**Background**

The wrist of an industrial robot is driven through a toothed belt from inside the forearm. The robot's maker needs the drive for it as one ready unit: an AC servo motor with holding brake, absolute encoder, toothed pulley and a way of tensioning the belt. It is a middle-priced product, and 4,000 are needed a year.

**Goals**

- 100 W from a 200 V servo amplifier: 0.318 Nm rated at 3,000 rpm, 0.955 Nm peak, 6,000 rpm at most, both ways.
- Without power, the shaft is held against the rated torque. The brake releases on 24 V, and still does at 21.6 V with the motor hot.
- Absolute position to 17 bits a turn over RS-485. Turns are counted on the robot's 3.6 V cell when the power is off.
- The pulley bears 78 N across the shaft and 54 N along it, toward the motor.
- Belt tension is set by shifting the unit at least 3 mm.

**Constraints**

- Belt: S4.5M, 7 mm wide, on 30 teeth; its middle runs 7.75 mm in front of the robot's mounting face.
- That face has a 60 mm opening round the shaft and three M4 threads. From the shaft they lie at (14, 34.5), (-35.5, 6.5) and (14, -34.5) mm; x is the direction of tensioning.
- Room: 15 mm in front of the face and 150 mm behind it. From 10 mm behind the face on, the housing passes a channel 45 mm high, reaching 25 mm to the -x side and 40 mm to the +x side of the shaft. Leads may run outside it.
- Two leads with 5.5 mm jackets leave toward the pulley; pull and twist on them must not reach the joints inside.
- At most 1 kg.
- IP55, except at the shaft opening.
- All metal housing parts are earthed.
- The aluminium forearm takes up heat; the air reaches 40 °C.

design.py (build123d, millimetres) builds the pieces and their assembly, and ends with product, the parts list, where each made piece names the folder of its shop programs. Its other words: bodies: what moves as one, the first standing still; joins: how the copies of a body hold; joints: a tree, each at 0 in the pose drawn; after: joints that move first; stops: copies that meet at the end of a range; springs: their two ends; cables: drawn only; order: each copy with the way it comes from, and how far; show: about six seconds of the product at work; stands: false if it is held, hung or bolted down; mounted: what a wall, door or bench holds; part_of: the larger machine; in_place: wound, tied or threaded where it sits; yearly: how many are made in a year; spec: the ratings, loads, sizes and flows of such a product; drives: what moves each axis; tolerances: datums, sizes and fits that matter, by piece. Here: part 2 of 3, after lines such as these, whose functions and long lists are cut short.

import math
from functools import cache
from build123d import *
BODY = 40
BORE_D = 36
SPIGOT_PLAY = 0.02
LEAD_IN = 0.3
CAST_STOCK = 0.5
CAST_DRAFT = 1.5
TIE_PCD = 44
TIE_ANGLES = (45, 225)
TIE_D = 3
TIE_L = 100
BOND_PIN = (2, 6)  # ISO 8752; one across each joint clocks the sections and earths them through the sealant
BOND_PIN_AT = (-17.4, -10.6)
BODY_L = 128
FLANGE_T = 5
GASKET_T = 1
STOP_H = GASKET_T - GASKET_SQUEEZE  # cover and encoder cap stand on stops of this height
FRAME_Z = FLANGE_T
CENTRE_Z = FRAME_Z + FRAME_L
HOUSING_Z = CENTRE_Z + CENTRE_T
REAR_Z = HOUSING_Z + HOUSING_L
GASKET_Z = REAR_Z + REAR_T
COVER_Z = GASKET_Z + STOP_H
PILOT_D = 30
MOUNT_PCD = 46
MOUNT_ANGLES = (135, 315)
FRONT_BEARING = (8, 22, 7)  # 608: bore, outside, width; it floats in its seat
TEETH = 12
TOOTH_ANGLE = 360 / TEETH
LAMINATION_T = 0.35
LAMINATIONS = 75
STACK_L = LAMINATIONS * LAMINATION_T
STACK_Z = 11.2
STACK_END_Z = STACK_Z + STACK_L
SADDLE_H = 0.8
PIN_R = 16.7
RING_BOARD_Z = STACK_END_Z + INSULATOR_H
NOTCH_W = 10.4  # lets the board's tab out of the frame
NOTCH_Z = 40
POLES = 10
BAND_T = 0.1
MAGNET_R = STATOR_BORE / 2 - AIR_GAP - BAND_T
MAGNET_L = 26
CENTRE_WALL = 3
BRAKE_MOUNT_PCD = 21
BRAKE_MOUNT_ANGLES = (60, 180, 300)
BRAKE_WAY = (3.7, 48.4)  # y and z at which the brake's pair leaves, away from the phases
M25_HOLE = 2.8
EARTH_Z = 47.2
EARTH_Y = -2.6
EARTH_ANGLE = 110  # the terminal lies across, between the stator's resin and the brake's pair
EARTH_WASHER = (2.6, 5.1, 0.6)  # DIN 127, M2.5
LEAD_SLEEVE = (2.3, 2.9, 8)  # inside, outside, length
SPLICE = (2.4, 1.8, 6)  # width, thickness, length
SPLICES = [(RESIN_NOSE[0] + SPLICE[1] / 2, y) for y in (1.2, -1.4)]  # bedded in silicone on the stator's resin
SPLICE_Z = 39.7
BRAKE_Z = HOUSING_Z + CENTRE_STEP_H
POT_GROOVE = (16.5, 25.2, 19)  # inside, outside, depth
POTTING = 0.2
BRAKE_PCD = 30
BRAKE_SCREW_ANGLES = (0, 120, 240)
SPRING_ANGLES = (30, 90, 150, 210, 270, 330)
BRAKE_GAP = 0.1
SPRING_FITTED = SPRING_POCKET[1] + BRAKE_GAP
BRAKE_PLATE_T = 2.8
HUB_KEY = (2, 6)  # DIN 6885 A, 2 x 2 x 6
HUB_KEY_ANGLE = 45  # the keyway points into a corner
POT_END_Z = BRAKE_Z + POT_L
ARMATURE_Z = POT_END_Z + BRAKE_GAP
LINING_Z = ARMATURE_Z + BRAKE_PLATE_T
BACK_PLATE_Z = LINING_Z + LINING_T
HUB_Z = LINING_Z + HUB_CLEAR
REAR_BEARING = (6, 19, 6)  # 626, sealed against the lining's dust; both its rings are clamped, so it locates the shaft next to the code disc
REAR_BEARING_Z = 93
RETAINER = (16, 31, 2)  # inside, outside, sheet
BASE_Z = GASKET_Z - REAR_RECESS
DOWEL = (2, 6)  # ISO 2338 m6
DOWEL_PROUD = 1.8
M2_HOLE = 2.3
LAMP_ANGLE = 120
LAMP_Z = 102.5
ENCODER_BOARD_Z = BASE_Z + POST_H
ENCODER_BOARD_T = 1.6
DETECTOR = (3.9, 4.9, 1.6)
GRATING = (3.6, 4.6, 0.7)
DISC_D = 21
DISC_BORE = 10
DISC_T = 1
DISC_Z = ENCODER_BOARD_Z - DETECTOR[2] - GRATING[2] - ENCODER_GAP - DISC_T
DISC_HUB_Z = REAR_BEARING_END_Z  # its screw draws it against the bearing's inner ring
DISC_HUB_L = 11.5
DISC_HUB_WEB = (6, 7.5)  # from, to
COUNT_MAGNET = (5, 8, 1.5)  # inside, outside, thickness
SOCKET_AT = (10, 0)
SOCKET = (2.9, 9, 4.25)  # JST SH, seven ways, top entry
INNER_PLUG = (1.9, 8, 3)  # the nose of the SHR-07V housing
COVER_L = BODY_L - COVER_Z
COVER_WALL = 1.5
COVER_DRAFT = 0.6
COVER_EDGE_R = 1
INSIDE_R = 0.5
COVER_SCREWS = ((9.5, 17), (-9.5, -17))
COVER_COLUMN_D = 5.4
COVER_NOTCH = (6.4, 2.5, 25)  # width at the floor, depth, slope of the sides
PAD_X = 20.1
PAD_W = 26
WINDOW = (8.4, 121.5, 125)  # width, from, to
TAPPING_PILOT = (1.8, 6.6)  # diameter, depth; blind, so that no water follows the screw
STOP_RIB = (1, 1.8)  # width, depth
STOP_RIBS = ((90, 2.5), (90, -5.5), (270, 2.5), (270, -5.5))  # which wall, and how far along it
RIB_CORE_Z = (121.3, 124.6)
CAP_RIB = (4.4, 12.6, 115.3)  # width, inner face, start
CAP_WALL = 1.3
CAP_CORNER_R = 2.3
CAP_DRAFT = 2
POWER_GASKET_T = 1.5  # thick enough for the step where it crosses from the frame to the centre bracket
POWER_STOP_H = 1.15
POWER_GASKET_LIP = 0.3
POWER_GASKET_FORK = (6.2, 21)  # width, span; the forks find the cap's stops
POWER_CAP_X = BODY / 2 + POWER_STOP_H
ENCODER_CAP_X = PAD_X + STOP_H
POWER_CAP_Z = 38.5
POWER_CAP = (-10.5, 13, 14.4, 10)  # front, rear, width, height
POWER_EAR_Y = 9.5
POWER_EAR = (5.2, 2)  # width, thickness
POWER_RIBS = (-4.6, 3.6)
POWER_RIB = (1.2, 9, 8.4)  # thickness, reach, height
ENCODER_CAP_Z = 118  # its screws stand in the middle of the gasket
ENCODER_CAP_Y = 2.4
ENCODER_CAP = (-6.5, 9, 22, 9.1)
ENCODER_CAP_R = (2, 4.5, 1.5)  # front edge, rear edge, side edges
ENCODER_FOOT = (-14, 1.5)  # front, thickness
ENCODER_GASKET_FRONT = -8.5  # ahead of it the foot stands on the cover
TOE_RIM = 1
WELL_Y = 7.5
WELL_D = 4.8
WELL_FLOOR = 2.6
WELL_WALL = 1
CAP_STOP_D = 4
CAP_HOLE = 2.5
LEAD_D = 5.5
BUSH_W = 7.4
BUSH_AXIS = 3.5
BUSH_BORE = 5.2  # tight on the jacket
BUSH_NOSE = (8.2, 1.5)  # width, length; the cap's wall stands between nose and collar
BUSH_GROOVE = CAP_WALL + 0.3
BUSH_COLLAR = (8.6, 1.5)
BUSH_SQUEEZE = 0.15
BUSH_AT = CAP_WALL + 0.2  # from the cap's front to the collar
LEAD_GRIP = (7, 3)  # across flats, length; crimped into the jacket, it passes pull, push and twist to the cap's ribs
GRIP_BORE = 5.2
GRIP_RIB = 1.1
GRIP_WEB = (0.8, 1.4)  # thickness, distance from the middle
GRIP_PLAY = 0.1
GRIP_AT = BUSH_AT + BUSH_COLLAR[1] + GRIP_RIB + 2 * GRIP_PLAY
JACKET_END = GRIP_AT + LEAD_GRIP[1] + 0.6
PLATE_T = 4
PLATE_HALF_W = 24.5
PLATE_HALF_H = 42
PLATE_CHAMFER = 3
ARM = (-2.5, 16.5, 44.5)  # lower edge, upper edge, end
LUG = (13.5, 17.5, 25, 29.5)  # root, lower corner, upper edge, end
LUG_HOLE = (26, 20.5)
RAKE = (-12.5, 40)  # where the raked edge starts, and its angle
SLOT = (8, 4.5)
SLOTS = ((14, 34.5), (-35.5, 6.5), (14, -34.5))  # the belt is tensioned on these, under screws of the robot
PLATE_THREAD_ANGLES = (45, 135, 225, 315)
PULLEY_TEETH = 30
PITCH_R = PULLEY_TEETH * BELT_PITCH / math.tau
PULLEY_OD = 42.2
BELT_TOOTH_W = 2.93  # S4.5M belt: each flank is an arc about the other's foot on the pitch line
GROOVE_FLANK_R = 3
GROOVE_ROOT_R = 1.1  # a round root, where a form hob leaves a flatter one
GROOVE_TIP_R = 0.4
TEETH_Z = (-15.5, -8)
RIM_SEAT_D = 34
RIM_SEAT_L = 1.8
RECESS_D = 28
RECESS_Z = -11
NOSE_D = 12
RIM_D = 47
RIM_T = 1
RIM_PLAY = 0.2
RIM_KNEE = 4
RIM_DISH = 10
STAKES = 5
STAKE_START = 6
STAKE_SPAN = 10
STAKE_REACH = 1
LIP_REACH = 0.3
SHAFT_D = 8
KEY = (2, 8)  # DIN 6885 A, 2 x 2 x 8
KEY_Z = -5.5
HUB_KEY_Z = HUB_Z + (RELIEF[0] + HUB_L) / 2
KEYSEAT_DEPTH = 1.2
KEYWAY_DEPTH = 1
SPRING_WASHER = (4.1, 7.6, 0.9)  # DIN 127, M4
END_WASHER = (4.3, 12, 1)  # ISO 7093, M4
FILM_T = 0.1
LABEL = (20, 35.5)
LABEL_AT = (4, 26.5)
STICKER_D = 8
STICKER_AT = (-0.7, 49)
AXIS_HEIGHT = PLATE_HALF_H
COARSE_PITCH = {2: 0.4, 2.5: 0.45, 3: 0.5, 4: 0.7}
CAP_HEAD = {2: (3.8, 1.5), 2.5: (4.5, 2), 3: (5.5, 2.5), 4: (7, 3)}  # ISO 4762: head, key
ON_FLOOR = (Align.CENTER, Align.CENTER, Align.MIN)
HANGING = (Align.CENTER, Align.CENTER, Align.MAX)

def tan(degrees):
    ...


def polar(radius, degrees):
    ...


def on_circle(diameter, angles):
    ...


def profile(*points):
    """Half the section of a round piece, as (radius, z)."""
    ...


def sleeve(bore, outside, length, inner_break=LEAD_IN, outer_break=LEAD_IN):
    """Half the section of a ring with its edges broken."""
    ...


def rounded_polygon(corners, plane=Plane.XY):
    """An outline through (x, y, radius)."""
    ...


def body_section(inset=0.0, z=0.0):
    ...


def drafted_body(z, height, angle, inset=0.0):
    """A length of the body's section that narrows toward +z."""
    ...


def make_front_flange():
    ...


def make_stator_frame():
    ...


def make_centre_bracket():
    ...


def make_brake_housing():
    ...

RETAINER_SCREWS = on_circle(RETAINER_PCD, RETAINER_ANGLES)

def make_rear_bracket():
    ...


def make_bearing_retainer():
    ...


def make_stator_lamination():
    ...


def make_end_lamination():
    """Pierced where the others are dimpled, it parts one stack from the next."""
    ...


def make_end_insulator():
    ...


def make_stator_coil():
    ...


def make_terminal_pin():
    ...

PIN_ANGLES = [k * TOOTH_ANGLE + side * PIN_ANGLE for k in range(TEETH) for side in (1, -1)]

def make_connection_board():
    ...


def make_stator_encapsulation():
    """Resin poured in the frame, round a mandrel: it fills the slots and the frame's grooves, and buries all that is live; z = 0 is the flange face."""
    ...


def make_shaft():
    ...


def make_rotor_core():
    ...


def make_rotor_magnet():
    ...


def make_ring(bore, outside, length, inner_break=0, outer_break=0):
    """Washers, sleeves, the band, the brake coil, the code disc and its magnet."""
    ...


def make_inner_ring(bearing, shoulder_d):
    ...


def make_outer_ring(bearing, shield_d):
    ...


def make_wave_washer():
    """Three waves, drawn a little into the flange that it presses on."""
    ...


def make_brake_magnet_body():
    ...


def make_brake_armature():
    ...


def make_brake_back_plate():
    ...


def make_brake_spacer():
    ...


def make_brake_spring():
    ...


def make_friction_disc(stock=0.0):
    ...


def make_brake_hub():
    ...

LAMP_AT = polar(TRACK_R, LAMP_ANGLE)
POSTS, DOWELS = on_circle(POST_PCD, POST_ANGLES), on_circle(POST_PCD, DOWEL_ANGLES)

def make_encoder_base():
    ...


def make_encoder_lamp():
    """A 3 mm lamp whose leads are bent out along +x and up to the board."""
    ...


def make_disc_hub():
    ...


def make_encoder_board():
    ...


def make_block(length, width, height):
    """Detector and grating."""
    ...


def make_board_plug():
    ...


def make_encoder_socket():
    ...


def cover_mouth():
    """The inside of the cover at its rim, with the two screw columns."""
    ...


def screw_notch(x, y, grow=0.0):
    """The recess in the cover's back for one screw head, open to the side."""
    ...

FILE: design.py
def stop_ribs(gap):
    """Four ribs inside the cover, ending that far short of its wall."""
    width, depth = STOP_RIB
    with BuildSketch() as ribs:
        with Locations(*[Rot(0, 0, wall) * Pos(BODY / 2 - COVER_WALL - depth, -along) for wall, along in STOP_RIBS]):
            Rectangle(depth - gap, width, align=(Align.MIN, Align.CENTER))
    return ribs.sketch


@cache
def cover_room():
    width, inner, start = CAP_RIB
    with BuildPart() as room:
        add(drafted_body(0, COVER_L - COVER_WALL, COVER_DRAFT, COVER_WALL))
        fillet(room.edges().group_by(Axis.Z)[-1], INSIDE_R)
        for x, y in COVER_SCREWS:
            with BuildSketch():
                with Locations((x, y + math.copysign(COVER_COLUMN_D, y) / 2)):
                    SlotCenterToCenter(COVER_COLUMN_D, COVER_COLUMN_D, rotation=90)
            extrude(amount=COVER_L, taper=-COVER_DRAFT, mode=Mode.SUBTRACT)
            add(screw_notch(x, y, COVER_WALL), mode=Mode.SUBTRACT)
        # bosses for the lead cap's screws
        with BuildSketch(Plane.XY.offset(start - COVER_Z)):
            with Locations(*[(inner, ENCODER_CAP_Y + side * WELL_Y) for side in (1, -1)]):
                Rectangle(BODY / 4, width, align=(Align.MIN, Align.CENTER))
        extrude(amount=BODY_L - start, taper=-1, mode=Mode.SUBTRACT)
        extrude(stop_ribs(-COVER_WALL / 2), amount=COVER_L, taper=-0.5, mode=Mode.SUBTRACT)
    return room.part


@cache
def cover_side_openings():
    """The window for the encoder's wires, the pilot holes for the cap's screws, and four more that core out their ribs."""
    width, start, end = WINDOW
    with BuildPart() as openings:
        with BuildSketch(Plane.YZ.offset(BODY / 2 - 2 * COVER_WALL)):
            with Locations((ENCODER_CAP_Y, (start + end) / 2 - COVER_Z - 0.3)):
                RectangleRounded(width, end - start, 1)
        extrude(amount=3 * COVER_WALL, taper=-1)
        with BuildSketch(Plane.YZ.offset(PAD_X - TAPPING_PILOT[1])):
            with Locations(*[(ENCODER_CAP_Y + side * WELL_Y, z - COVER_Z) for side in (1, -1) for z in (ENCODER_CAP_Z, *RIB_CORE_Z)]):
                Circle(TAPPING_PILOT[0] / 2)
        extrude(amount=BODY / 4)
    return openings.part


def make_encoder_cover():
    with BuildPart() as cover:
        add(drafted_body(0, COVER_L, COVER_DRAFT))
        fillet(cover.edges().group_by(Axis.Z)[-1], COVER_EDGE_R)
        # flat pad for the lead cap
        with Locations((PAD_X, ENCODER_CAP_Y, 0)):
            Box(COVER_WALL, PAD_W, COVER_L - COVER_EDGE_R, align=(Align.MAX, Align.CENTER, Align.MIN))
        add(cover_room(), mode=Mode.SUBTRACT)
        extrude(stop_ribs(0.2), amount=-STOP_H)
        for x, y in COVER_SCREWS:
            add(screw_notch(x, y), mode=Mode.SUBTRACT)
        with Locations(*COVER_SCREWS):
            Cone(M25_HOLE / 2 + COVER_L * tan(0.5), M25_HOLE / 2, COVER_L, align=ON_FLOOR, mode=Mode.SUBTRACT)
        add(cover_side_openings(), mode=Mode.SUBTRACT)
    return cover.part


def make_cover_gasket():
    with BuildPart() as gasket:
        with BuildSketch():
            add(body_section())
            add(cover_mouth(), mode=Mode.SUBTRACT)
            with Locations(*COVER_SCREWS):
                Circle(M25_HOLE / 2, mode=Mode.SUBTRACT)
        extrude(amount=GASKET_T, dir=(0, 0, 1))
    return gasket.part


def make_power_cap_gasket():
    front, rear, width, _ = POWER_CAP
    start, lip = NOTCH_Z - POWER_CAP_Z - 0.5, POWER_GASKET_LIP
    with BuildPart() as gasket:
        with BuildSketch():
            with Locations(((front + rear) / 2, 0)):
                RectangleRounded(rear - front + 2 * lip, width + 2 * lip, CAP_CORNER_R + lip)
            RectangleRounded(*POWER_GASKET_FORK, 0.5)
            with Locations((0, POWER_EAR_Y), (0, -POWER_EAR_Y)):
                Circle(CAP_STOP_D / 2 + 0.1, mode=Mode.SUBTRACT)
            with Locations((start, 0)):
                RectangleRounded(rear - CAP_WALL - start, NOTCH_W + 0.4, 0.6, align=(Align.MIN, Align.CENTER), mode=Mode.SUBTRACT)
        extrude(amount=POWER_GASKET_T)
    return gasket.part


def make_encoder_cap_gasket():
    front, rear = ENCODER_GASKET_FRONT, BODY_L - COVER_EDGE_R - ENCODER_CAP_Z
    width, start, end = WINDOW
    with BuildPart() as gasket:
        with BuildSketch():
            with Locations(((front + rear) / 2, 0)):
                RectangleRounded(rear - front, PAD_W, 0.5)
            with Locations(((start + end) / 2 - ENCODER_CAP_Z, 0)):
                RectangleRounded(end - start, width, 1, mode=Mode.SUBTRACT)
            with Locations((0, WELL_Y), (0, -WELL_Y)):
                Circle(CAP_STOP_D / 2 + 0.1, mode=Mode.SUBTRACT)
        extrude(amount=GASKET_T)
    return gasket.part


def arch(width, x, lean=0.0):
    """The outline of a lead bush, standing on the motor's flat, across the lead at x."""
    half = width / 2
    with BuildSketch(Plane.YZ.offset(x)) as outline:
        with BuildLine():
            Polyline((-half, BUSH_AXIS), (-half - lean, 0), (half + lean, 0), (half, BUSH_AXIS))
            ThreePointArc((half, BUSH_AXIS), (0, BUSH_AXIS + half), (-half, BUSH_AXIS))
        make_face()
    return outline.sketch


def bush_way(front):
    """The way for the bush through a cap's front wall, and through the foot before it."""
    with BuildPart() as way:
        extrude(arch(BUSH_W - 2 * BUSH_SQUEEZE, front + 1.5 * CAP_WALL, BUSH_SQUEEZE), amount=BODY, dir=(-1, 0, 0))
        with BuildSketch():
            with Locations((front - 0.05, 0)):
                Rectangle(BODY / 2, BUSH_NOSE[0] + 4 * BUSH_SQUEEZE, align=(Align.MAX, Align.CENTER))
        extrude(amount=ENCODER_FOOT[1] + 0.3, taper=2 * CAP_DRAFT)
    return way.part


def make_lead_bush():
    """z runs along the lead; z = 0 is the inside of the cap's front wall."""
    with BuildPart() as bush:
        for start, width, length in ((0, *BUSH_COLLAR), (-BUSH_GROOVE, BUSH_W, BUSH_GROOVE), (-BUSH_GROOVE - BUSH_NOSE[1], *BUSH_NOSE)):
            extrude(Plane.YZ.to_local_coords(arch(width, start)), amount=length, dir=(0, 0, 1))
        with Locations((0, BUSH_AXIS)):
            Hole(BUSH_BORE / 2)
    return bush.part


def make_lead_grip():
    across, length = LEAD_GRIP
    with BuildPart() as grip:
        with BuildSketch():
            RegularPolygon(across / 2, 6, major_radius=False, rotation=30)
            Circle(GRIP_BORE / 2, mode=Mode.SUBTRACT)
        extrude(amount=length)
    return grip.part


def under_roof(height):
    """A sketch plane in a cap's roof, for what hangs from it."""
    return Plane((0, 0, height - CAP_WALL), x_dir=(1, 0, 0), z_dir=(0, 0, -1))


def grip_seat(front, height):
    """Two slotted ribs trap the lead's grip; two webs lie on its upper flat and keep it from turning."""
    (across, length), (web, web_y), roof = LEAD_GRIP, GRIP_WEB, height - CAP_WALL
    middle, pitch = front + GRIP_AT + length / 2, length + GRIP_RIB + 2 * GRIP_PLAY
    with BuildPart() as seat:
        with BuildSketch(under_roof(height)):
            with Locations((middle - pitch / 2, 0), (middle + pitch / 2, 0)):
                Rectangle(GRIP_RIB, BODY)
        extrude(amount=roof, taper=0.6)
        with BuildSketch(under_roof(height)):
            with Locations((middle, web_y), (middle, -web_y)):
                Rectangle(pitch, web)
        extrude(amount=roof - BUSH_AXIS - (across + GRIP_PLAY) / 2)
        extrude(arch(LEAD_D + 2 * GRIP_PLAY, front, GRIP_PLAY), amount=BODY / 2, dir=(1, 0, 0), mode=Mode.SUBTRACT)
    return seat.part


@cache
def power_cap_hood(inset):
    """The caps stand on z = 0 with x toward the encoder; their origin lies between their screws."""
    front, rear, width, height = POWER_CAP
    with BuildPart() as hood:
        with BuildSketch():
            with Locations(((front + rear) / 2, 0)):
                RectangleRounded(rear - front - 2 * inset, width - 2 * inset, CAP_CORNER_R - inset)
        extrude(amount=height - inset, taper=CAP_DRAFT)
        fillet(hood.edges().group_by(Axis.Z)[-1], 1.8 - inset)
    return hood.part


@cache
def power_cap_room():
    with BuildPart() as room:
        add(power_cap_hood(CAP_WALL))
        add(grip_seat(POWER_CAP[0], POWER_CAP[3]), mode=Mode.SUBTRACT)
    return room.part


def make_power_lead_cap():
    thickness, reach, height = POWER_RIB
    with BuildPart() as cap:
        add(power_cap_hood(0))
        with BuildSketch():
            SlotCenterToCenter(2 * POWER_EAR_Y, POWER_EAR[0], rotation=90)
        extrude(amount=POWER_EAR[1], taper=CAP_DRAFT)
        with Locations((0, POWER_EAR_Y), (0, -POWER_EAR_Y)):
            Cylinder(CAP_STOP_D / 2, POWER_STOP_H, align=HANGING)
        with BuildSketch():
            with Locations(*[(x, 0) for x in POWER_RIBS]):
                Rectangle(thickness + 0.2, 2 * reach)
        extrude(amount=height, taper=1)
        add(power_cap_room(), mode=Mode.SUBTRACT)
        add(bush_way(POWER_CAP[0]), mode=Mode.SUBTRACT)
        with Locations((0, POWER_EAR_Y), (0, -POWER_EAR_Y)):
            Hole(M2_HOLE / 2)
    return cap.part


@cache
def encoder_cap_hood(inset):
    front, rear, width, height = ENCODER_CAP
    front, rear, top, lean = front + inset, rear - inset, height - inset, (height - inset) * tan(CAP_DRAFT)
    half, (front_r, rear_r, side_r) = width / 2 - inset, ENCODER_CAP_R
    with BuildPart() as hood:
        extrude(rounded_polygon([(front, 0, 0), (rear, 0, 0), (rear - lean, top, rear_r - inset), (front + lean, top, front_r - inset)], Plane.XZ), amount=half, both=True)
        extrude(rounded_polygon([(-half, 0, 0), (half, 0, 0), (half - lean, top + 1, 0), (lean - half, top + 1, 0)], Plane.YZ), amount=BODY, both=True, mode=Mode.INTERSECT)
        fillet(hood.edges().filter_by(lambda e: abs(e.center().Y) > half / 2 and e.center().Z > 0.1), max(side_r - inset, INSIDE_R))
    return hood.part


@cache
def encoder_cap_room():
    front, _, _, height = ENCODER_CAP
    block = WELL_D + 2 * WELL_WALL
    with BuildPart() as room:
        add(encoder_cap_hood(CAP_WALL))
        add(grip_seat(front, height), mode=Mode.SUBTRACT)
        # blocks round the screws' wells
        with BuildSketch(under_roof(height)):
            with Locations((0, WELL_Y), (0, -WELL_Y)):
                Rectangle(block, block)
        extrude(amount=height - CAP_WALL, taper=0.6, mode=Mode.SUBTRACT)
    return room.part


def make_encoder_lead_cap():
    front, thickness = ENCODER_FOOT
    rear, height, half, land = ENCODER_CAP[1], ENCODER_CAP[3], PAD_W / 2, 0.6
    wells = [(0, WELL_Y), (0, -WELL_Y)]
    with BuildPart() as cap:
        # bevelled foot
        with BuildSketch():
            with Locations(((front + rear) / 2, 0)):
                Rectangle(rear - front, 2 * half)
        extrude(amount=thickness, taper=CAP_DRAFT)
        top = cap.edges().group_by(Axis.Z)[-1]
        chamfer(top.filter_by(lambda e: e.center().X < rear - 1), thickness - land)
        add(encoder_cap_hood(0))
        add(encoder_cap_room(), mode=Mode.SUBTRACT)
        with Locations(*wells):
            Cylinder(CAP_STOP_D / 2, STOP_H, align=HANGING)
        # a rim under the toe stands on the cover, on either side of the lead
        with BuildSketch():
            with Locations((front, 0)):
                Rectangle(ENCODER_GASKET_FRONT - 0.2 - front, 2 * half, align=(Align.MIN, Align.CENTER))
            with Locations((front + TOE_RIM, 0)):
                Rectangle(BODY, 2 * (half - TOE_RIM), align=(Align.MIN, Align.CENTER), mode=Mode.SUBTRACT)
            Rectangle(BODY, BUSH_NOSE[0] + 4 * BUSH_SQUEEZE, mode=Mode.SUBTRACT)
        extrude(amount=-STOP_H)
        with Locations(*[(x, y, WELL_FLOOR) for x, y in wells]):
            Cone(WELL_D / 2 - 0.15, WELL_D / 2, height - WELL_FLOOR, align=ON_FLOOR, mode=Mode.SUBTRACT)
        with Locations(*wells):
            Hole(CAP_HOLE / 2)
        add(bush_way(ENCODER_CAP[0]), mode=Mode.SUBTRACT)
    return cap.part


# ---------------------------------------------------------------- plate and pulley


def plate_outline():
    w, h, c = PLATE_HALF_W, PLATE_HALF_H, PLATE_CHAMFER
    arm_low, arm_high, arm_end = ARM
    lug_root, lug_low, lug_high, lug_end = LUG
    foot = -w + (h + RAKE[0]) * tan(RAKE[1])
    return rounded_polygon([
        (w, h - c, 2), (w - c, h, 2), (c - w, h, 2), (-w, h - c, 2),
        (-w, arm_high, 2), (-arm_end, arm_high, 3), (-arm_end, arm_low, 3), (-w, arm_low, 2),
        (-w, RAKE[0], 3), (foot, -h, 5), (w - c, -h, 2), (w, c - h, 2),
        (w, lug_root, 5), (lug_end, lug_low, 2.5), (lug_end, lug_high, 2.5), (w, lug_high, 2),
    ])


PLATE_THREADS = [*on_circle(MOUNT_PCD, PLATE_THREAD_ANGLES), LUG_HOLE]


def make_tension_plate():
    with BuildPart() as plate:
        with BuildSketch():
            add(plate_outline())
            with Locations(*SLOTS):
                SlotOverall(*SLOT, mode=Mode.SUBTRACT)
        extrude(amount=PLATE_T, dir=(0, 0, 1))
        with Locations((0, 0, PLATE_T)):
            CounterSinkHole(PILOT_D / 2, PILOT_D / 2 + LEAD_IN, counter_sink_angle=90)  # 30 H8 for the motor's pilot
        with Locations(*PLATE_THREADS):
            Hole(2)  # M4
    return plate.part


@cache
def toothed_outline():
    """One groove lies on +x."""
    with BuildSketch() as groove:
        with Locations((PITCH_R, BELT_TOOTH_W / 2)):
            Circle(GROOVE_FLANK_R)
        with Locations((PITCH_R, -BELT_TOOTH_W / 2)):
            Circle(GROOVE_FLANK_R, mode=Mode.INTERSECT)
        fillet(groove.vertices().sort_by(Axis.X)[0], GROOVE_ROOT_R)
    with BuildSketch() as outline:
        Circle(PULLEY_OD / 2)
        with PolarLocations(0, PULLEY_TEETH):
            add(groove.sketch, mode=Mode.SUBTRACT)
        fillet(outline.vertices().filter_by(lambda v: math.hypot(v.X, v.Y) > PULLEY_OD / 2 - 0.01), GROOVE_TIP_R)
    return outline.sketch


PULLEY_Z = (TEETH_Z[0] - RIM_SEAT_L, TEETH_Z[1] + RIM_SEAT_L)


@cache
def pulley_blank():
    """The pulley before its flanges are staked on; z = 0 is the nose, which bears on the front bearing."""
    c, bore, nose, seat, recess = LEAD_IN, SHAFT_D / 2, NOSE_D / 2, RIM_SEAT_D / 2, RECESS_D / 2
    front, rear = PULLEY_Z
    with BuildPart() as blank:
        extrude(Pos(0, 0, TEETH_Z[0]) * toothed_outline(), amount=TEETH_Z[1] - TEETH_Z[0], dir=(0, 0, 1))
        revolve(profile((0, 0), (nose - c, 0), (nose, -c), (nose, rear), (seat, rear), (seat, front), (0, front)), Axis.Z)
        revolve(profile((0, 0), (bore + c, 0), (bore, -c), (bore, RECESS_Z), (recess, RECESS_Z), (recess, front + c), (recess + c, front), (0, front)), Axis.Z, mode=Mode.SUBTRACT)
        with BuildSketch():
            Rectangle(bore + KEYWAY_DEPTH, KEY[0], align=(Align.MIN, Align.CENTER))
        extrude(amount=RECESS_Z, mode=Mode.SUBTRACT)
    return blank.part


def make_pulley():
    seat, proud = RIM_SEAT_D / 2, RIM_SEAT_L - RIM_T
    blows = [(0, 360, LIP_REACH), *[(STAKE_START - STAKE_SPAN / 2 + k * 360 / STAKES, STAKE_SPAN, STAKE_REACH) for k in range(STAKES)]]
    with BuildPart() as pulley:
        add(pulley_blank())
        # the punch moves the seat's edge out over the flange: a little all round, and further at its five noses
        for face, way in zip(PULLEY_Z, (1, -1)):
            flange, dent = face + way * proud, face + way * proud / 2
            for start, span, reach in blows:
                inner, outer, turn = seat - reach, seat + reach, Rot(0, 0, start)
                revolve(turn * profile((inner, flange), (outer, flange), (outer, dent), (inner, dent)), Axis.Z, span)
                revolve(turn * profile((inner, dent), (outer, dent), (outer, face), (inner, face)), Axis.Z, span, mode=Mode.SUBTRACT)
    return pulley.part


def rim_line(offset, inner, outer):
    """A face of the dished flange as (radius, z), from its flat out to its rim."""
    knee = PULLEY_OD / 2 - offset * tan(RIM_DISH / 2)
    return [(inner, offset), (knee, offset), (outer, offset + (outer - knee) * tan(RIM_DISH))]


def make_pulley_flange():
    inner, outer = (RIM_SEAT_D + RIM_PLAY) / 2, RIM_D / 2
    low, high = rim_line(0, inner, outer), rim_line(RIM_T, inner, outer)
    with BuildPart() as flange:
        revolve(rounded_polygon([(*p, r) for p, r in zip(low + high[::-1], (0, RIM_KNEE, 0, 0, RIM_KNEE - RIM_T, 0))], Plane.XZ), Axis.Z)
    return flange.part


# ---------------------------------------------------------------- standard parts


def make_key(width, length):
    with BuildPart() as key:
        with BuildSketch():
            SlotOverall(length, width)
        extrude(amount=width)
    return key.part


def make_dowel(diameter, length):
    with BuildPart() as dowel:
        Cylinder(diameter / 2, length, align=ON_FLOOR)
        chamfer(dowel.edges().filter_by(GeomType.CIRCLE), diameter / 10)
    return dowel.part


def make_spring_pin(diameter, length):
    """Drawn a little into the holes that it presses on."""
    with BuildPart() as pin:
        revolve(sleeve(0.6 * diameter, diameter + 0.04, length, 0, 0.2), Axis.Z)
        Box(diameter, 0.1, length, align=(Align.MIN, Align.CENTER, Align.MIN), mode=Mode.SUBTRACT)
    return pin.part


def make_cap_screw(size, length):
    head, key = CAP_HEAD[size]
    r, c = size / 2, size / 10
    with BuildPart() as screw:
        revolve(profile((0, -length), (r - c, -length), (r, c - length), (r, 0), (head / 2, 0), (head / 2, size - c), (head / 2 - c, size), (0, size)), Axis.Z)
        with BuildSketch(Plane.XY.offset(size)):
            RegularPolygon(key / 2, 6, major_radius=False)
        extrude(amount=-0.55 * size, mode=Mode.SUBTRACT)
    return screw.part


def make_pan_screw(size, length, head, height, point):
    r = size / 2
    with BuildPart() as screw:
        revolve(rounded_polygon([(0, -length, 0), (max(r - point, 0.2), -length, 0), (r, point - length, 0), (r, 0, 0), (head / 2, 0, 0), (head / 2, height, height / 2), (0, height, 0)], Plane.XZ), Axis.Z)
        with BuildSketch(Plane.XY.offset(height)):
            Rectangle(size, size / 4)
            Rectangle(size / 4, size)
        extrude(amount=-0.6 * height, mode=Mode.SUBTRACT)
    return screw.part


def make_spring_washer(bore, outside, thickness):
    with BuildPart() as washer:
        add(make_ring(bore, outside, thickness))
        Box(outside, 0.4, thickness, align=(Align.MIN, Align.CENTER, Align.MIN), mode=Mode.SUBTRACT)
    return washer.part


EARTH_TERMINAL_T = 0.5
EARTH_BARREL = (-4.6, 1.2)  # the end of the tongue under it along x, and its middle above the flat


def make_earth_terminal():
    with BuildPart() as terminal:
        with BuildSketch():
            Circle(2.3)
            Rectangle(-EARTH_BARREL[0], 2, align=(Align.MAX, Align.CENTER))
            Circle(M25_HOLE / 2, mode=Mode.SUBTRACT)
        extrude(amount=EARTH_TERMINAL_T)
        with Locations((EARTH_BARREL[0] + 0.6, 0, EARTH_BARREL[1])):
            Cylinder(1, 2.4, rotation=(0, 90, 0))
    return terminal.part


def make_splice():
    width, thickness, length = SPLICE
    with BuildPart() as splice:
        with BuildSketch():
            RectangleRounded(thickness, width, 0.6)
        extrude(amount=length)
    return splice.part


def make_plug(columns, pitch, length):
    """A latching two-row plug that lies on z = 0; its lead enters at y = 0."""
    width, height, back = columns * pitch + 1.2, 2 * pitch + 1.2, 0.55 * length
    with BuildPart() as plug:
        Box(width, back, height, align=(Align.CENTER, Align.MIN, Align.MIN))
        with BuildSketch(Plane.XZ.offset(-back)):
            with Locations((0, height / 2)), GridLocations(pitch, pitch, columns, 2):
                Rectangle(pitch - 0.5, pitch - 0.5)
                Circle(pitch / 4, mode=Mode.SUBTRACT)
        extrude(amount=back - length)
        latch = [(back - 4, height), (back - 1, height), (back - 1, height + 1.2), (length - 2, height + 1.2), (length - 2, height + 2.4), (back - 7, height + 2.4), (back - 7, height + 1.2), (back - 4, height + 1.2)]
        extrude(rounded_polygon([(*p, 0) for p in latch], Plane.YZ), amount=pitch / 2, both=True)
    return plug.part


def make_label():
    with BuildPart() as label:
        with BuildSketch():
            RectangleRounded(*LABEL, 1)
        extrude(amount=FILM_T)
    return label.part


def make_disc(diameter, thickness):
    with BuildPart() as disc:
        Cylinder(diameter / 2, thickness, align=ON_FLOOR)
    return disc.part


# ---------------------------------------------------------------- places

MOTOR = Location(Plane((0, 0, AXIS_HEIGHT), x_dir=(-1, 0, 0), z_dir=(0, 1, 0)))
FLIP = Rot(180, 0, 0)
POWER_PLUG_AT = (-31, 62, 0)
ENCODER_PLUG_AT = (-2, 62, 0)


def at(z, x=0.0, y=0.0, turn=0.0):
    return MOTOR * Pos(x, y, z) * Rot(0, 0, turn)


def on_side(z, x, y=0.0):
    """On the side of the leads: own z points outward, own x toward the encoder."""
    return MOTOR * Location(Plane((x, y, z), x_dir=(0, 0, 1), z_dir=(1, 0, 0)))


def on_top(x, z, y=BODY / 2):
    return MOTOR * Location(Plane((x, y, z), x_dir=(1, 0, 0), z_dir=(0, 1, 0)))


def centre_flat(z):
    """The drafted flat of the centre bracket, as a distance from the axis."""
    return BODY / 2 - (z - CENTRE_Z + CAST_STOCK) * tan(CAST_DRAFT)


POWER_FRONT_Z, ENCODER_FRONT_Z = POWER_CAP_Z + POWER_CAP[0], ENCODER_CAP_Z + ENCODER_CAP[0]
POWER_LEAD_X, ENCODER_LEAD_X = POWER_CAP_X + BUSH_AXIS, ENCODER_CAP_X + BUSH_AXIS
ENCODER_BOARD_TOP = ENCODER_BOARD_Z + ENCODER_BOARD_T
INNER_PLUG_Z = ENCODER_BOARD_TOP + SOCKET[2] - INNER_PLUG[2]
BRAKE_COIL_Z = POT_END_Z - POT_GROOVE[2]
SLEEVE_Z = BRAKE_COIL_Z - LEAD_SLEEVE[2]
SLEEVE_X = BODY / 2 + 2 - LEAD_SLEEVE[2]
MAGNET_Z = STACK_Z + (STACK_L - MAGNET_L) / 2
JOINTS_Z = (FRAME_Z, CENTRE_Z, HOUSING_Z, REAR_Z)
TOOTH_ANGLES = [k * TOOTH_ANGLE for k in range(TEETH)]

if __name__ == "__main__":
    lamination, insulator, coil, pin = make_stator_lamination(), make_end_insulator(), make_stator_coil(), make_terminal_pin()
    magnet, spring, spacer, rim = make_rotor_magnet(), make_brake_spring(), make_brake_spacer(), make_pulley_flange()
    bush, spring_washer, m4 = make_lead_bush(), make_spring_washer(*SPRING_WASHER), make_cap_screw(4, 10)
    tie, m25_short, m25_long = make_cap_screw(TIE_D, TIE_L), make_cap_screw(2.5, 6), make_cap_screw(2.5, 16)
    m2_short, m2_long = make_cap_screw(2, 6), make_cap_screw(2, 18)
    cover_screw, tapping_screw = make_pan_screw(2.5, 28, 5, 2.1, 0.3), make_pan_screw(2.2, 9.5, 4.2, 1.8, 1.7)
    coil_size = (POT_GROOVE[0] + 2 * POTTING, POT_GROOVE[1] - 2 * POTTING, POT_GROOVE[2] - 0.5)
    grip, washer_z = make_lead_grip(), RECESS_Z - END_WASHER[2]
    end_lamination, bond_pin, dowel = make_end_lamination(), make_spring_pin(*BOND_PIN), make_dowel(*DOWEL)
    lead_sleeve, splice = make_ring(*LEAD_SLEEVE), make_splice()
    assembly = Compound(children=[
        at(0) * make_front_flange(),  # Front flange-1
        at(FRAME_Z) * make_stator_frame(),  # Stator frame-1
        at(CENTRE_Z) * make_centre_bracket(),  # Centre bracket-1
        at(HOUSING_Z) * make_brake_housing(),  # Brake housing-1
        at(REAR_Z) * make_rear_bracket(),  # Rear bracket-1
        *[at(BASE_Z, x, y) * tie for x, y in on_circle(TIE_PCD, TIE_ANGLES)],  # Tie screw
        *[at(z - BOND_PIN[1] / 2, *BOND_PIN_AT) * bond_pin for z in JOINTS_Z],  # Bonding pin
        *[at(STACK_Z + n * LAMINATION_T, turn=a) * lamination for a in TOOTH_ANGLES for n in range(LAMINATIONS - 1)],  # Stator lamination
        *[at(STACK_END_Z - LAMINATION_T, turn=a) * end_lamination for a in TOOTH_ANGLES],  # End lamination
        *[at(z, turn=a) * side * insulator for a in TOOTH_ANGLES for z, side in ((STACK_Z, FLIP), (STACK_END_Z, Rot()))],  # End insulator
        *[at(STACK_Z + STACK_L / 2, turn=a) * coil for a in TOOTH_ANGLES],  # Stator coil
        *[at(STACK_END_Z + SADDLE_H, *polar(PIN_R, a), a) * pin for a in PIN_ANGLES],  # Terminal pin
        at(RING_BOARD_Z) * make_connection_board(),  # Connection board-1
        at(0) * make_stator_encapsulation(),  # Stator encapsulation-1
        at(0) * make_shaft(),  # Shaft-1
        at(STACK_Z) * make_rotor_core(),  # Rotor core-1
        *[at(MAGNET_Z, turn=k * 360 / POLES) * magnet for k in range(POLES)],  # Rotor magnet
        at(MAGNET_Z) * make_ring(2 * MAGNET_R, 2 * (MAGNET_R + BAND_T), MAGNET_L),  # Rotor band-1
        at(0) * make_inner_ring(FRONT_BEARING, 12.5),  # Front bearing inner ring-1
        at(0) * make_outer_ring(FRONT_BEARING, 13.1),  # Front bearing outer ring-1
        at(0) * FLIP * make_wave_washer(),  # Wave washer-1
        at(REAR_BEARING_Z) * make_inner_ring(REAR_BEARING, 10.2),  # Rear bearing inner ring-1
        at(REAR_BEARING_Z) * make_outer_ring(REAR_BEARING, 10.8),  # Rear bearing outer ring-1
        at(REAR_BEARING_Z - RETAINER[2]) * make_bearing_retainer(),  # Bearing retainer-1
        *[at(REAR_BEARING_Z - RETAINER[2], x, y) * FLIP * m2_short for x, y in RETAINER_SCREWS],  # Retainer screw, thread lock
        at(BRAKE_Z) * make_brake_magnet_body(),  # Brake magnet body-1
        at(BRAKE_COIL_Z) * make_ring(*coil_size, 0.5, 0.5),  # Brake coil-1
        at(SLEEVE_Z, BRAKE_MOUNT_PCD / 2) * lead_sleeve,  # Brake lead sleeve-1
        on_side(BRAKE_WAY[1], SLEEVE_X, BRAKE_WAY[0]) * lead_sleeve,  # Brake lead sleeve-2
        *[at(SPLICE_Z, x, y) * splice for x, y in SPLICES],  # Brake lead splice
        *[at(BRAKE_Z - CENTRE_WALL, x, y) * FLIP * m25_short for x, y in on_circle(BRAKE_MOUNT_PCD, BRAKE_MOUNT_ANGLES)],  # Brake mounting screw, thread lock
        *[at(ARMATURE_Z - SPRING_FITTED, x, y) * spring for x, y in on_circle(BRAKE_PCD, SPRING_ANGLES)],  # Brake spring

        at(ARMATURE_Z) * make_brake_armature(),  # Brake armature-1
        at(LINING_Z, turn=90 - HUB_KEY_ANGLE) * make_friction_disc(),  # Friction disc-1
        at(HUB_Z, turn=90 - HUB_KEY_ANGLE) * make_brake_hub(),  # Brake hub-1
        on_top(0, HUB_KEY_Z, SHAFT_D / 2 - KEYSEAT_DEPTH) * Rot(0, 0, 90) * make_key(*HUB_KEY),  # Hub key-1
        *[at(POT_END_Z, x, y) * spacer for x, y in on_circle(BRAKE_PCD, BRAKE_SCREW_ANGLES)],  # Brake spacer
        at(BACK_PLATE_Z) * make_brake_back_plate(),  # Brake back plate-1
        *[at(BACK_PLATE_Z + BRAKE_PLATE_T, x, y) * m25_long for x, y in on_circle(BRAKE_PCD, BRAKE_SCREW_ANGLES)],  # Brake plate screw, thread lock
        at(BASE_Z) * make_encoder_base(),  # Encoder base-1
        at(LAMP_Z, *LAMP_AT, LAMP_ANGLE) * make_encoder_lamp(),  # Encoder lamp-1
        *[at(ENCODER_BOARD_Z + DOWEL_PROUD - DOWEL[1], x, y) * dowel for x, y in DOWELS],  # Board dowel
        at(DISC_HUB_Z) * make_disc_hub(),  # Disc hub-1
        at(DISC_HUB_Z + DISC_HUB_WEB[1]) * make_cap_screw(2.5, 8),  # Disc hub screw, thread lock-1
        at(DISC_Z) * make_ring(DISC_BORE, DISC_D, DISC_T, 0.1),  # Encoder code disc-1
        at(DISC_HUB_Z + DISC_HUB_L - COUNT_MAGNET[2]) * make_ring(*COUNT_MAGNET),  # Turn count magnet-1
        at(ENCODER_BOARD_Z) * make_encoder_board(),  # Encoder board-1
        at(ENCODER_BOARD_Z, *LAMP_AT, LAMP_ANGLE) * FLIP * make_block(*DETECTOR),  # Encoder detector-1
        at(ENCODER_BOARD_Z - DETECTOR[2], *LAMP_AT, LAMP_ANGLE) * FLIP * make_block(*GRATING),  # Encoder grating-1
        at(ENCODER_BOARD_TOP, *SOCKET_AT) * make_encoder_socket(),  # Board socket-1
        at(INNER_PLUG_Z, *SOCKET_AT) * make_board_plug(),  # Board plug-1
        *[at(ENCODER_BOARD_TOP, x, y) * m2_long for x, y in POSTS],  # Encoder screw, thread lock
        at(GASKET_Z) * make_cover_gasket(),  # Cover gasket-1
        at(COVER_Z) * make_encoder_cover(),  # Encoder cover-1
        *[at(BODY_L - COVER_NOTCH[1], x, y) * cover_screw for x, y in COVER_SCREWS],  # Cover screw, thread lock
        on_side(EARTH_Z, BODY / 2, EARTH_Y) * Rot(0, 0, 180 - EARTH_ANGLE) * make_earth_terminal(),  # Earth terminal-1
        on_side(EARTH_Z, BODY / 2 + EARTH_TERMINAL_T, EARTH_Y) * make_spring_washer(*EARTH_WASHER),  # Earth spring washer-1
        on_side(EARTH_Z, BODY / 2 + EARTH_TERMINAL_T + EARTH_WASHER[2], EARTH_Y) * make_cap_screw(2.5, 5),  # Earth screw-1
        on_side(POWER_CAP_Z, BODY / 2) * make_power_cap_gasket(),  # Power cap gasket-1
        on_side(ENCODER_CAP_Z, PAD_X, ENCODER_CAP_Y) * make_encoder_cap_gasket(),  # Encoder cap gasket-1
        at(POWER_FRONT_Z + BUSH_AT, POWER_CAP_X, turn=-90) * bush,  # Lead bush-1
        at(ENCODER_FRONT_Z + BUSH_AT, ENCODER_CAP_X, ENCODER_CAP_Y, -90) * bush,  # Lead bush-2
        at(POWER_FRONT_Z + GRIP_AT, POWER_LEAD_X) * grip,  # Lead grip ring-1
        at(ENCODER_FRONT_Z + GRIP_AT, ENCODER_LEAD_X, ENCODER_CAP_Y) * grip,  # Lead grip ring-2
        on_side(POWER_CAP_Z, POWER_CAP_X) * make_power_lead_cap(),  # Power lead cap-1
        *[on_side(POWER_CAP_Z, POWER_CAP_X + POWER_EAR[1], y) * m2_short for y in (POWER_EAR_Y, -POWER_EAR_Y)],  # Power cap screw, thread lock
        on_side(ENCODER_CAP_Z, ENCODER_CAP_X, ENCODER_CAP_Y) * make_encoder_lead_cap(),  # Encoder lead cap-1
        *[on_side(ENCODER_CAP_Z, ENCODER_CAP_X + WELL_FLOOR, ENCODER_CAP_Y + y) * tapping_screw for y in (WELL_Y, -WELL_Y)],  # Encoder cap screw
        Pos(POWER_PLUG_AT) * make_plug(3, 4.2, 20),  # Power plug-1
        Pos(ENCODER_PLUG_AT) * make_plug(4, 3, 15),  # Encoder plug-1
        on_top(*LABEL_AT) * make_label(),  # Rating label-1
        on_top(*STICKER_AT, centre_flat(STICKER_AT[1])) * Rot(CAST_DRAFT, 0, 0) * make_disc(STICKER_D, FILM_T),  # Inspection sticker-1
        at(-PLATE_T) * make_tension_plate(),  # Tension plate-1
        *[at(FLANGE_T, x, y) * spring_washer for x, y in on_circle(MOUNT_PCD, MOUNT_ANGLES)],  # Motor spring washer
        *[at(FLANGE_T + SPRING_WASHER[2], x, y) * make_cap_screw(4, 10) for x, y in on_circle(MOUNT_PCD, MOUNT_ANGLES)],  # Motor screw
        on_top(0, KEY_Z, SHAFT_D / 2 - KEYSEAT_DEPTH) * Rot(0, 0, 90) * make_key(*KEY),  # Key-1
        at(0, turn=90) * make_pulley(),  # Pulley-1
        at(TEETH_Z[1]) * rim,  # Pulley flange-1
        at(TEETH_Z[0]) * FLIP * rim,  # Pulley flange-2
        at(washer_z) * make_ring(*END_WASHER),  # Pulley washer-1
        at(washer_z - SPRING_WASHER[2]) * spring_washer,  # Pulley spring washer-1
        at(washer_z - SPRING_WASHER[2]) * FLIP * m4,  # Pulley screw-1
    ])

# ---------------------------------------------------------------- product

FRONT, REAR, LEADS, UP = [0, -1, 0], [0, 1, 0], [-1, 0, 0], [0, 0, 1]
BLACK_PAINT, BLACK_PLASTIC, BLACK_STEEL = "#37323a paint", "#37323a plastic", "blackened steel"


def point(x, y, z):
    """A point of the motor's own frame in the product's."""
    return [-x, z, AXIS_HEIGHT + y]


def way(x, y, z):
    return [-x, z, y]


def copies(name, count, first=1):
    return [f"{name}-{n}" for n in range(first, first + count)]


def put(names, direction, travel):
    return {"put": [names] if isinstance(names, str) else names, "from": direction, "travel": travel}


def made(folder, material, finish, **more):
    return {"folder": folder, "material": material, "finish": finish, **more}


def bought(name, material, finish, grams, **more):
    return {"bought": name, "material": material, "finish": finish, "grams": grams, **more}


def cable(diameter, colour, *stations):
    """Through (x, y, z, heading) in the motor's own frame."""
    return {"d": diameter, "finish": f"{colour} rubber", "through": [["stator", point(*s[:3]), way(*s[3])] for s in stations]}


def fit(diameter, z, size, position=None):
    """A bore or register about the piece's axis, and how true it runs."""
    return {"at": [0, 0, z], "d": diameter, "size": size} | ({"position": position} if position else {})


def level(radius, z, band):
    """A face across the piece's axis."""
    return {"at": [radius, 0, z], "place": band}


def bond_holes(*heights):
    return [{"at": [*BOND_PIN_AT, z], "position": 0.08} for z in heights]


def held(datums, *features, general="ISO 2768-mK"):
    return {"general": general, "datums": [[radius, 0, z] for radius, z in datums], "features": list(features)}


def stack(tooth):
    dimpled = LAMINATIONS - 1
    return [*copies("Stator lamination", dimpled, tooth * dimpled + 1), f"End lamination-{tooth + 1}"]


def tooth_joins(tooth):
    sheets, (front, rear) = stack(tooth), copies("End insulator", 2, 2 * tooth + 1)
    joins = [[a, b, "glue"] for a, b in zip(sheets, sheets[1:])]  # the stack leaves the die whole, and is baked on the strip's bonding varnish
    # the insulators are pegged to the stack, and held there by the coil and the resin
    joins += [[front, sheets[0], "glue"], [rear, sheets[-1], "glue"], [sheets[0], "Stator encapsulation-1", "glue"], [f"Stator coil-{tooth + 1}", "Stator encapsulation-1", "glue"]]
    for pin in copies("Terminal pin", 2, 2 * tooth + 1):
        joins += [[pin, rear, "press"], [pin, "Connection board-1", "solder"], [pin, f"Stator coil-{tooth + 1}", "solder"]]
    return joins


def tooth_steps(tooth):
    front, rear = copies("End insulator", 2, 2 * tooth + 1)
    steps = [put(sheet, REAR, 2) for sheet in stack(tooth)]
    steps += [put(front, FRONT, 4), put(rear, REAR, 4), put(copies("Terminal pin", 2, 2 * tooth + 1), REAR, 4), {"put": [f"Stator coil-{tooth + 1}"], "in_place": "wound"}]
    return [{"group": f"tooth {tooth + 1}", "steps": steps}, put(f"@tooth {tooth + 1}", REAR, 36)]


FORWARD, BACK, OUT, IN = (0, 0, -1), (0, 0, 1), (1, 0, 0), (-1, 0, 0)
POWER_CORES_Z, ENCODER_CORES_Z = POWER_FRONT_Z + JACKET_END, ENCODER_FRONT_Z + JACKET_END
EARTH_WAY = (0, *polar(1, EARTH_ANGLE)[::-1])
EARTH_END = (BODY / 2 + EARTH_BARREL[1], EARTH_Y - EARTH_BARREL[0] * EARTH_WAY[1], EARTH_Z - EARTH_BARREL[0] * EARTH_WAY[2])
SECTIONS = ("Front flange-1", "Stator frame-1", "Centre bracket-1", "Brake housing-1", "Rear bracket-1")
JOINT_R, SPIGOT_D = -(BODY + BORE_D) / 4, BORE_D - SPIGOT_PLAY  # a place on the sections' joint faces, and their registers
ENCODER_CORES = ("red", "black", "orange", "white", "blue", "yellow", "green")  # 5 V, 0 V, battery, its return, data pair, shield

product = {
    "name": "100 W AC servo motor with brake, absolute encoder, toothed pulley and tension plate",
    "yearly": 4000,
    "pieces": {
        "Front flange": made("front_flange", "aluminium A380", BLACK_PAINT),
        "Stator frame": made("stator_frame", "aluminium 6063-T6", BLACK_PAINT),
        "Centre bracket": made("centre_bracket", "aluminium A380", BLACK_PAINT),
        "Brake housing": made("brake_housing", "aluminium 6063-T6", BLACK_PAINT),
        "Rear bracket": made("rear_bracket", "aluminium A380", BLACK_PAINT),
        "Bearing retainer": made("bearing_retainer", "mild steel S235", "zinc steel"),
        "Stator lamination": made("stator_lamination", "electrical steel M270-35A", "grey steel"),
        "End lamination": made("end_lamination", "electrical steel M270-35A", "grey steel"),
        "End insulator": made("end_insulator", "PBT-GF30 V0", "#e8e2cf plastic"),
        "Connection board": made("connection_board", "FR4", "green plastic"),
        "Shaft": made("shaft", "steel C45", "steel"),
        "Rotor core": made("rotor_core", "steel C45", "steel"),
        "Brake magnet body": made("brake_magnet_body", "free-cutting steel 11SMnPb30", "zinc steel"),
        "Brake spring": made("brake_spring", "spring steel", "steel"),
        "Brake armature": made("brake_armature", "mild steel S235", "nickel"),
        "Friction disc": made("friction_disc", "bakelite", "#5a4632 plastic"),
        "Brake hub": made("brake_hub", "steel C45", "steel"),
        "Brake spacer": made("brake_spacer", "free-cutting steel 11SMnPb30", "steel"),
        "Brake back plate": made("brake_back_plate", "mild steel S235", "nickel"),
        "Encoder base": made("encoder_base", "aluminium A380", "aluminium"),
        "Disc hub": made("disc_hub", "aluminium 6061-T6", "aluminium"),
        "Encoder board": made("encoder_board", "FR4", "green plastic"),
        "Cover gasket": made("cover_gasket", "rubber NBR", "#37323a rubber"),
        "Encoder cover": made("encoder_cover", "PBT-GF30", BLACK_PLASTIC),
        "Power cap gasket": made("power_cap_gasket", "rubber NBR", "black rubber"),
        "Encoder cap gasket": made("encoder_cap_gasket", "rubber NBR", "black rubber"),
        "Lead bush": made("lead_bush", "rubber NBR", "black rubber"),
        "Power lead cap": made("power_lead_cap", "PBT-GF30 V0", BLACK_PLASTIC),
        "Encoder lead cap": made("encoder_lead_cap", "PBT-GF30", BLACK_PLASTIC),
        "Tension plate": made("tension_plate", "mild steel S235", "#a89a5c zinc steel"),
        "Pulley": made("pulley", "steel C45", BLACK_STEEL, set=True),
        "Pulley flange": made("pulley_flange", "steel DC01", BLACK_STEEL),
        "Stator coil": bought("enamelled copper wire 0.19 mm, grade 2, class F, 165 turns over aramid slot paper", "copper", "copper", 2.9),
        "Terminal pin": bought("tinned brass solder pin 0.5 square x 4, pointed", "brass", "tin", 0.01),
        "Stator encapsulation": bought("ceramic-filled epoxy potting resin, class F", "epoxy", "#4a4238 plastic", 8),
        "Rotor magnet": bought("NdFeB N45SH arc magnet R7.5 x 2.6 x 26, nickel-plated", "NdFeB", "nickel", 2.45),
        # limp while it is wound on, stiff once cured
        "Rotor band": bought("aramid roving in epoxy", "aramid", "#c9a83c plastic", 0.3, flexible=True),
        "Front bearing inner ring": {"bought": "BEARING 608"},
        "Front bearing outer ring": {"bought": "BEARING 608"},
        "Rear bearing inner ring": {"bought": "BEARING 626"},
        "Rear bearing outer ring": {"bought": "BEARING 626"},
        "Wave washer": bought("bearing preload wave washer 15.8 x 21.6 x 0.2, free height 2.1", "spring steel", "steel", 0.27, flexible=True),
        "Bonding pin": bought("slotted spring pin ISO 8752 2 x 6, zinc-plated", "spring steel", "zinc steel", 0.09),
        "Brake coil": bought("self-bonded coil of enamelled copper wire 0.17 mm, 1900 turns, 24 V 6 W", "copper", "copper", 25),
        "Brake lead sleeve": bought("silicone insulating sleeve 2.3 x 0.3, class H", "silicone", "white rubber", 0.03),
        "Brake lead splice": bought("crimp butt splice for 0.2 mm2 in a heat-shrink sleeve, 300 V", "copper", "black plastic", 0.05),
        "Encoder lamp": bought("point-source infrared LED 3 mm with collimating lens, for encoders, 850 nm, 20 mA", "epoxy", "clear", 0.15),
        "Encoder code disc": bought("chrome-on-glass code disc 21 x 10 x 1, 17-bit absolute encoder", "glass", "clear", 0.67),
        "Encoder grating": bought("chrome-on-glass encoder grating 3.6 x 4.6 x 0.7", "glass", "clear", 0.03),
        "Encoder detector": bought("photodiode array encoder chip in a clear package, 17 bit, SPI, 3.3 V", "epoxy", "clear", 0.08),
        "Turn count magnet": bought("NdFeB N35SH ring magnet 8 x 5 x 1.5, magnetised across its diameter", "NdFeB", "nickel", 0.34),
        "Board dowel": {"bought": "ISO2338 2x6"},
        "Board socket": bought("JST SH 7-way top-entry connector", "PA9T", "#e8e2cf plastic", 0.15),
        "Board plug": bought("JST SH 7-way top-entry connector", "PBT", "white plastic", 0.1),
        "Earth terminal": bought("crimp ring terminal M2.5, 0.5 mm2", "copper", "tin", 0.15),
        "Lead grip ring": bought("crimp sleeve for a 5.5 cable jacket, closed in a 7 mm hexagon die", "brass", "tin", 0.54),
        "Power plug": bought("6-way latching plug, 4.2 mm pitch, 600 V 9 A", "PA66", "white plastic", 4),
        "Encoder plug": bought("8-way latching plug, 3 mm pitch, 250 V 5 A", "PA66", "black plastic", 2.5),
        "Rating label": bought("self-adhesive polyester label 20 x 35.5", "PET", "#dfe2ea plastic", 0.1),
        "Inspection sticker": bought("self-adhesive dot 8 mm", "PET", "#3f9a6e plastic", 0.01),
        "Key": bought("parallel key DIN 6885 A 2 x 2 x 8", "steel", "steel", 0.24),
        "Hub key": bought("parallel key DIN 6885 A 2 x 2 x 6", "steel", "steel", 0.17),
        "Tie screw": bought("motor through bolt M3 x 100, socket head, class 8.8, with thread lock", "steel", BLACK_STEEL, 6,
                            threads=[{"male": True, "d": TIE_D, "pitch": COARSE_PITCH[TIE_D], "from": [0, 0, 18 - TIE_L], "to": [0, 0, -TIE_L]}]),
        "Brake mounting screw, thread lock": {"bought": "ISO4762 M2.5x6"},
        "Brake plate screw, thread lock": {"bought": "ISO4762 M2.5x16"},
        "Retainer screw, thread lock": {"bought": "ISO4762 M2x6"},
        "Disc hub screw, thread lock": {"bought": "ISO4762 M2.5x8"},
        "Encoder screw, thread lock": {"bought": "ISO4762 M2x18"},
        "Cover screw, thread lock": {"bought": "ISO7045 M2.5x28"},
        "Earth screw": {"bought": "ISO4762 M2.5x5"},
        "Power cap screw, thread lock": {"bought": "ISO4762 M2x6"},
        "Encoder cap screw": {"bought": "TAPPING 2.2x9.5"},
        "Motor screw": {"bought": "ISO4762 M4x10", "finish": BLACK_STEEL},
        "Pulley screw": {"bought": "ISO4762 M4x10", "finish": BLACK_STEEL},
        "Motor spring washer": bought("spring lock washer DIN 127 M4", "spring steel", BLACK_STEEL, 0.2),
        "Pulley spring washer": bought("spring lock washer DIN 127 M4", "spring steel", BLACK_STEEL, 0.2),
        "Earth spring washer": bought("spring lock washer DIN 127 M2.5", "spring steel", "zinc steel", 0.07),
        "Pulley washer": bought("large washer ISO 7093 M4", "steel", BLACK_STEEL, 0.8),
    },
    "bodies": {
        "stator": ["Stator frame-1"],
        # the friction disc turns with the rotor, and also floats along its hub by the brake's gap
        "rotor": ["Shaft-1", "Rotor core-1", *copies("Rotor magnet", POLES), "Rotor band-1", "Front bearing inner ring-1", "Rear bearing inner ring-1", "Brake hub-1", "Hub key-1", "Friction disc-1",
                  "Disc hub-1", "Disc hub screw, thread lock-1", "Encoder code disc-1", "Turn count magnet-1", "Key-1", "Pulley-1", *copies("Pulley flange", 2), "Pulley washer-1", "Pulley spring washer-1", "Pulley screw-1"],
        "armature": ["Brake armature-1"],
    },
    "joins": [
        *[join for tooth in range(TEETH) for join in tooth_joins(tooth)],
        ["Stator encapsulation-1", "Stator frame-1", "glue"],  # the frame is also shrunk over the twelve stacks
        *[[a, b, "glue"] for a, b in zip(SECTIONS, SECTIONS[1:])],  # liquid gasket on the spigots; the tie screws hold them
        *[[pin, section, "press"] for pin, *pair in zip(copies("Bonding pin", len(JOINTS_Z)), SECTIONS, SECTIONS[1:]) for section in pair],
        ["Rotor core-1", "Shaft-1", "press"],
        *[[name, "Rotor core-1", "glue"] for name in copies("Rotor magnet", POLES)],
        ["Rotor band-1", "Rotor magnet-1", "glue"],
        ["Front bearing inner ring-1", "Shaft-1", "press"],
        ["Rear bearing inner ring-1", "Shaft-1", "press"],
        ["Brake hub-1", "Shaft-1", "press"],
        ["Brake coil-1", "Brake magnet body-1", "glue"],
        ["Brake lead sleeve-1", "Brake magnet body-1", "glue"],
        ["Brake lead sleeve-2", "Centre bracket-1", "glue"],
        *[[name, "Stator encapsulation-1", "glue"] for name in copies("Brake lead splice", len(SPLICES))],
        *[[name, "Encoder base-1", "press"] for name in copies("Board dowel", len(DOWELS))],
        ["Encoder lamp-1", "Encoder base-1", "glue"],
        ["Encoder lamp-1", "Encoder board-1", "solder"],
        ["Encoder code disc-1", "Disc hub-1", "glue"],
        ["Turn count magnet-1", "Disc hub-1", "glue"],
        ["Encoder detector-1", "Encoder board-1", "solder"],
        ["Encoder grating-1", "Encoder detector-1", "glue"],
        ["Board socket-1", "Encoder board-1", "solder"],
        ["Rating label-1", "Stator frame-1", "glue"],
        ["Inspection sticker-1", "Centre bracket-1", "glue"],
        *[["Pulley-1", name, "stake"] for name in copies("Pulley flange", 2)],
    ],
    "joints": [
        {"name": "shaft", "type": "hinge", "on": "stator", "moves": "rotor", "at": point(0, 0, 0), "axis": FRONT, "after": {"brake": BRAKE_GAP}},
        {"name": "brake", "type": "slide", "on": "stator", "moves": "armature", "at": point(0, 0, ARMATURE_Z), "axis": FRONT, "range": [0, BRAKE_GAP]},
    ],
    "stops": [
        {"joint": "brake", "at": 0, "between": ["Brake armature-1", "Friction disc-1"]},
        {"joint": "brake", "at": BRAKE_GAP, "between": ["Brake armature-1", "Brake magnet body-1"]},
    ],
    "springs": [
        {"copy": name, "from": ["stator", point(x, y, ARMATURE_Z - SPRING_FITTED)], "to": ["armature", point(x, y, ARMATURE_Z)]}
        for name, (x, y) in zip(copies("Brake spring", len(SPRING_ANGLES)), on_circle(BRAKE_PCD, SPRING_ANGLES))
    ],
    "drives": [
        # Warm, it gives 0.33 N m at 0.91 A and 0.99 at 2.8 A. A phase has 6.7 ohms; with iron and brake it loses 30 W at its rating, which holds
        # on the robot's aluminium arm: the winding is then at about 90 C. The amplifier's thermal model guards it against overload.
        {"joint": "shaft", "by": ["Stator coil-1", "Rotor magnet-1"], "rated": 0.318, "peak": 0.955, "speed": 36000, "brake": True},
    ],
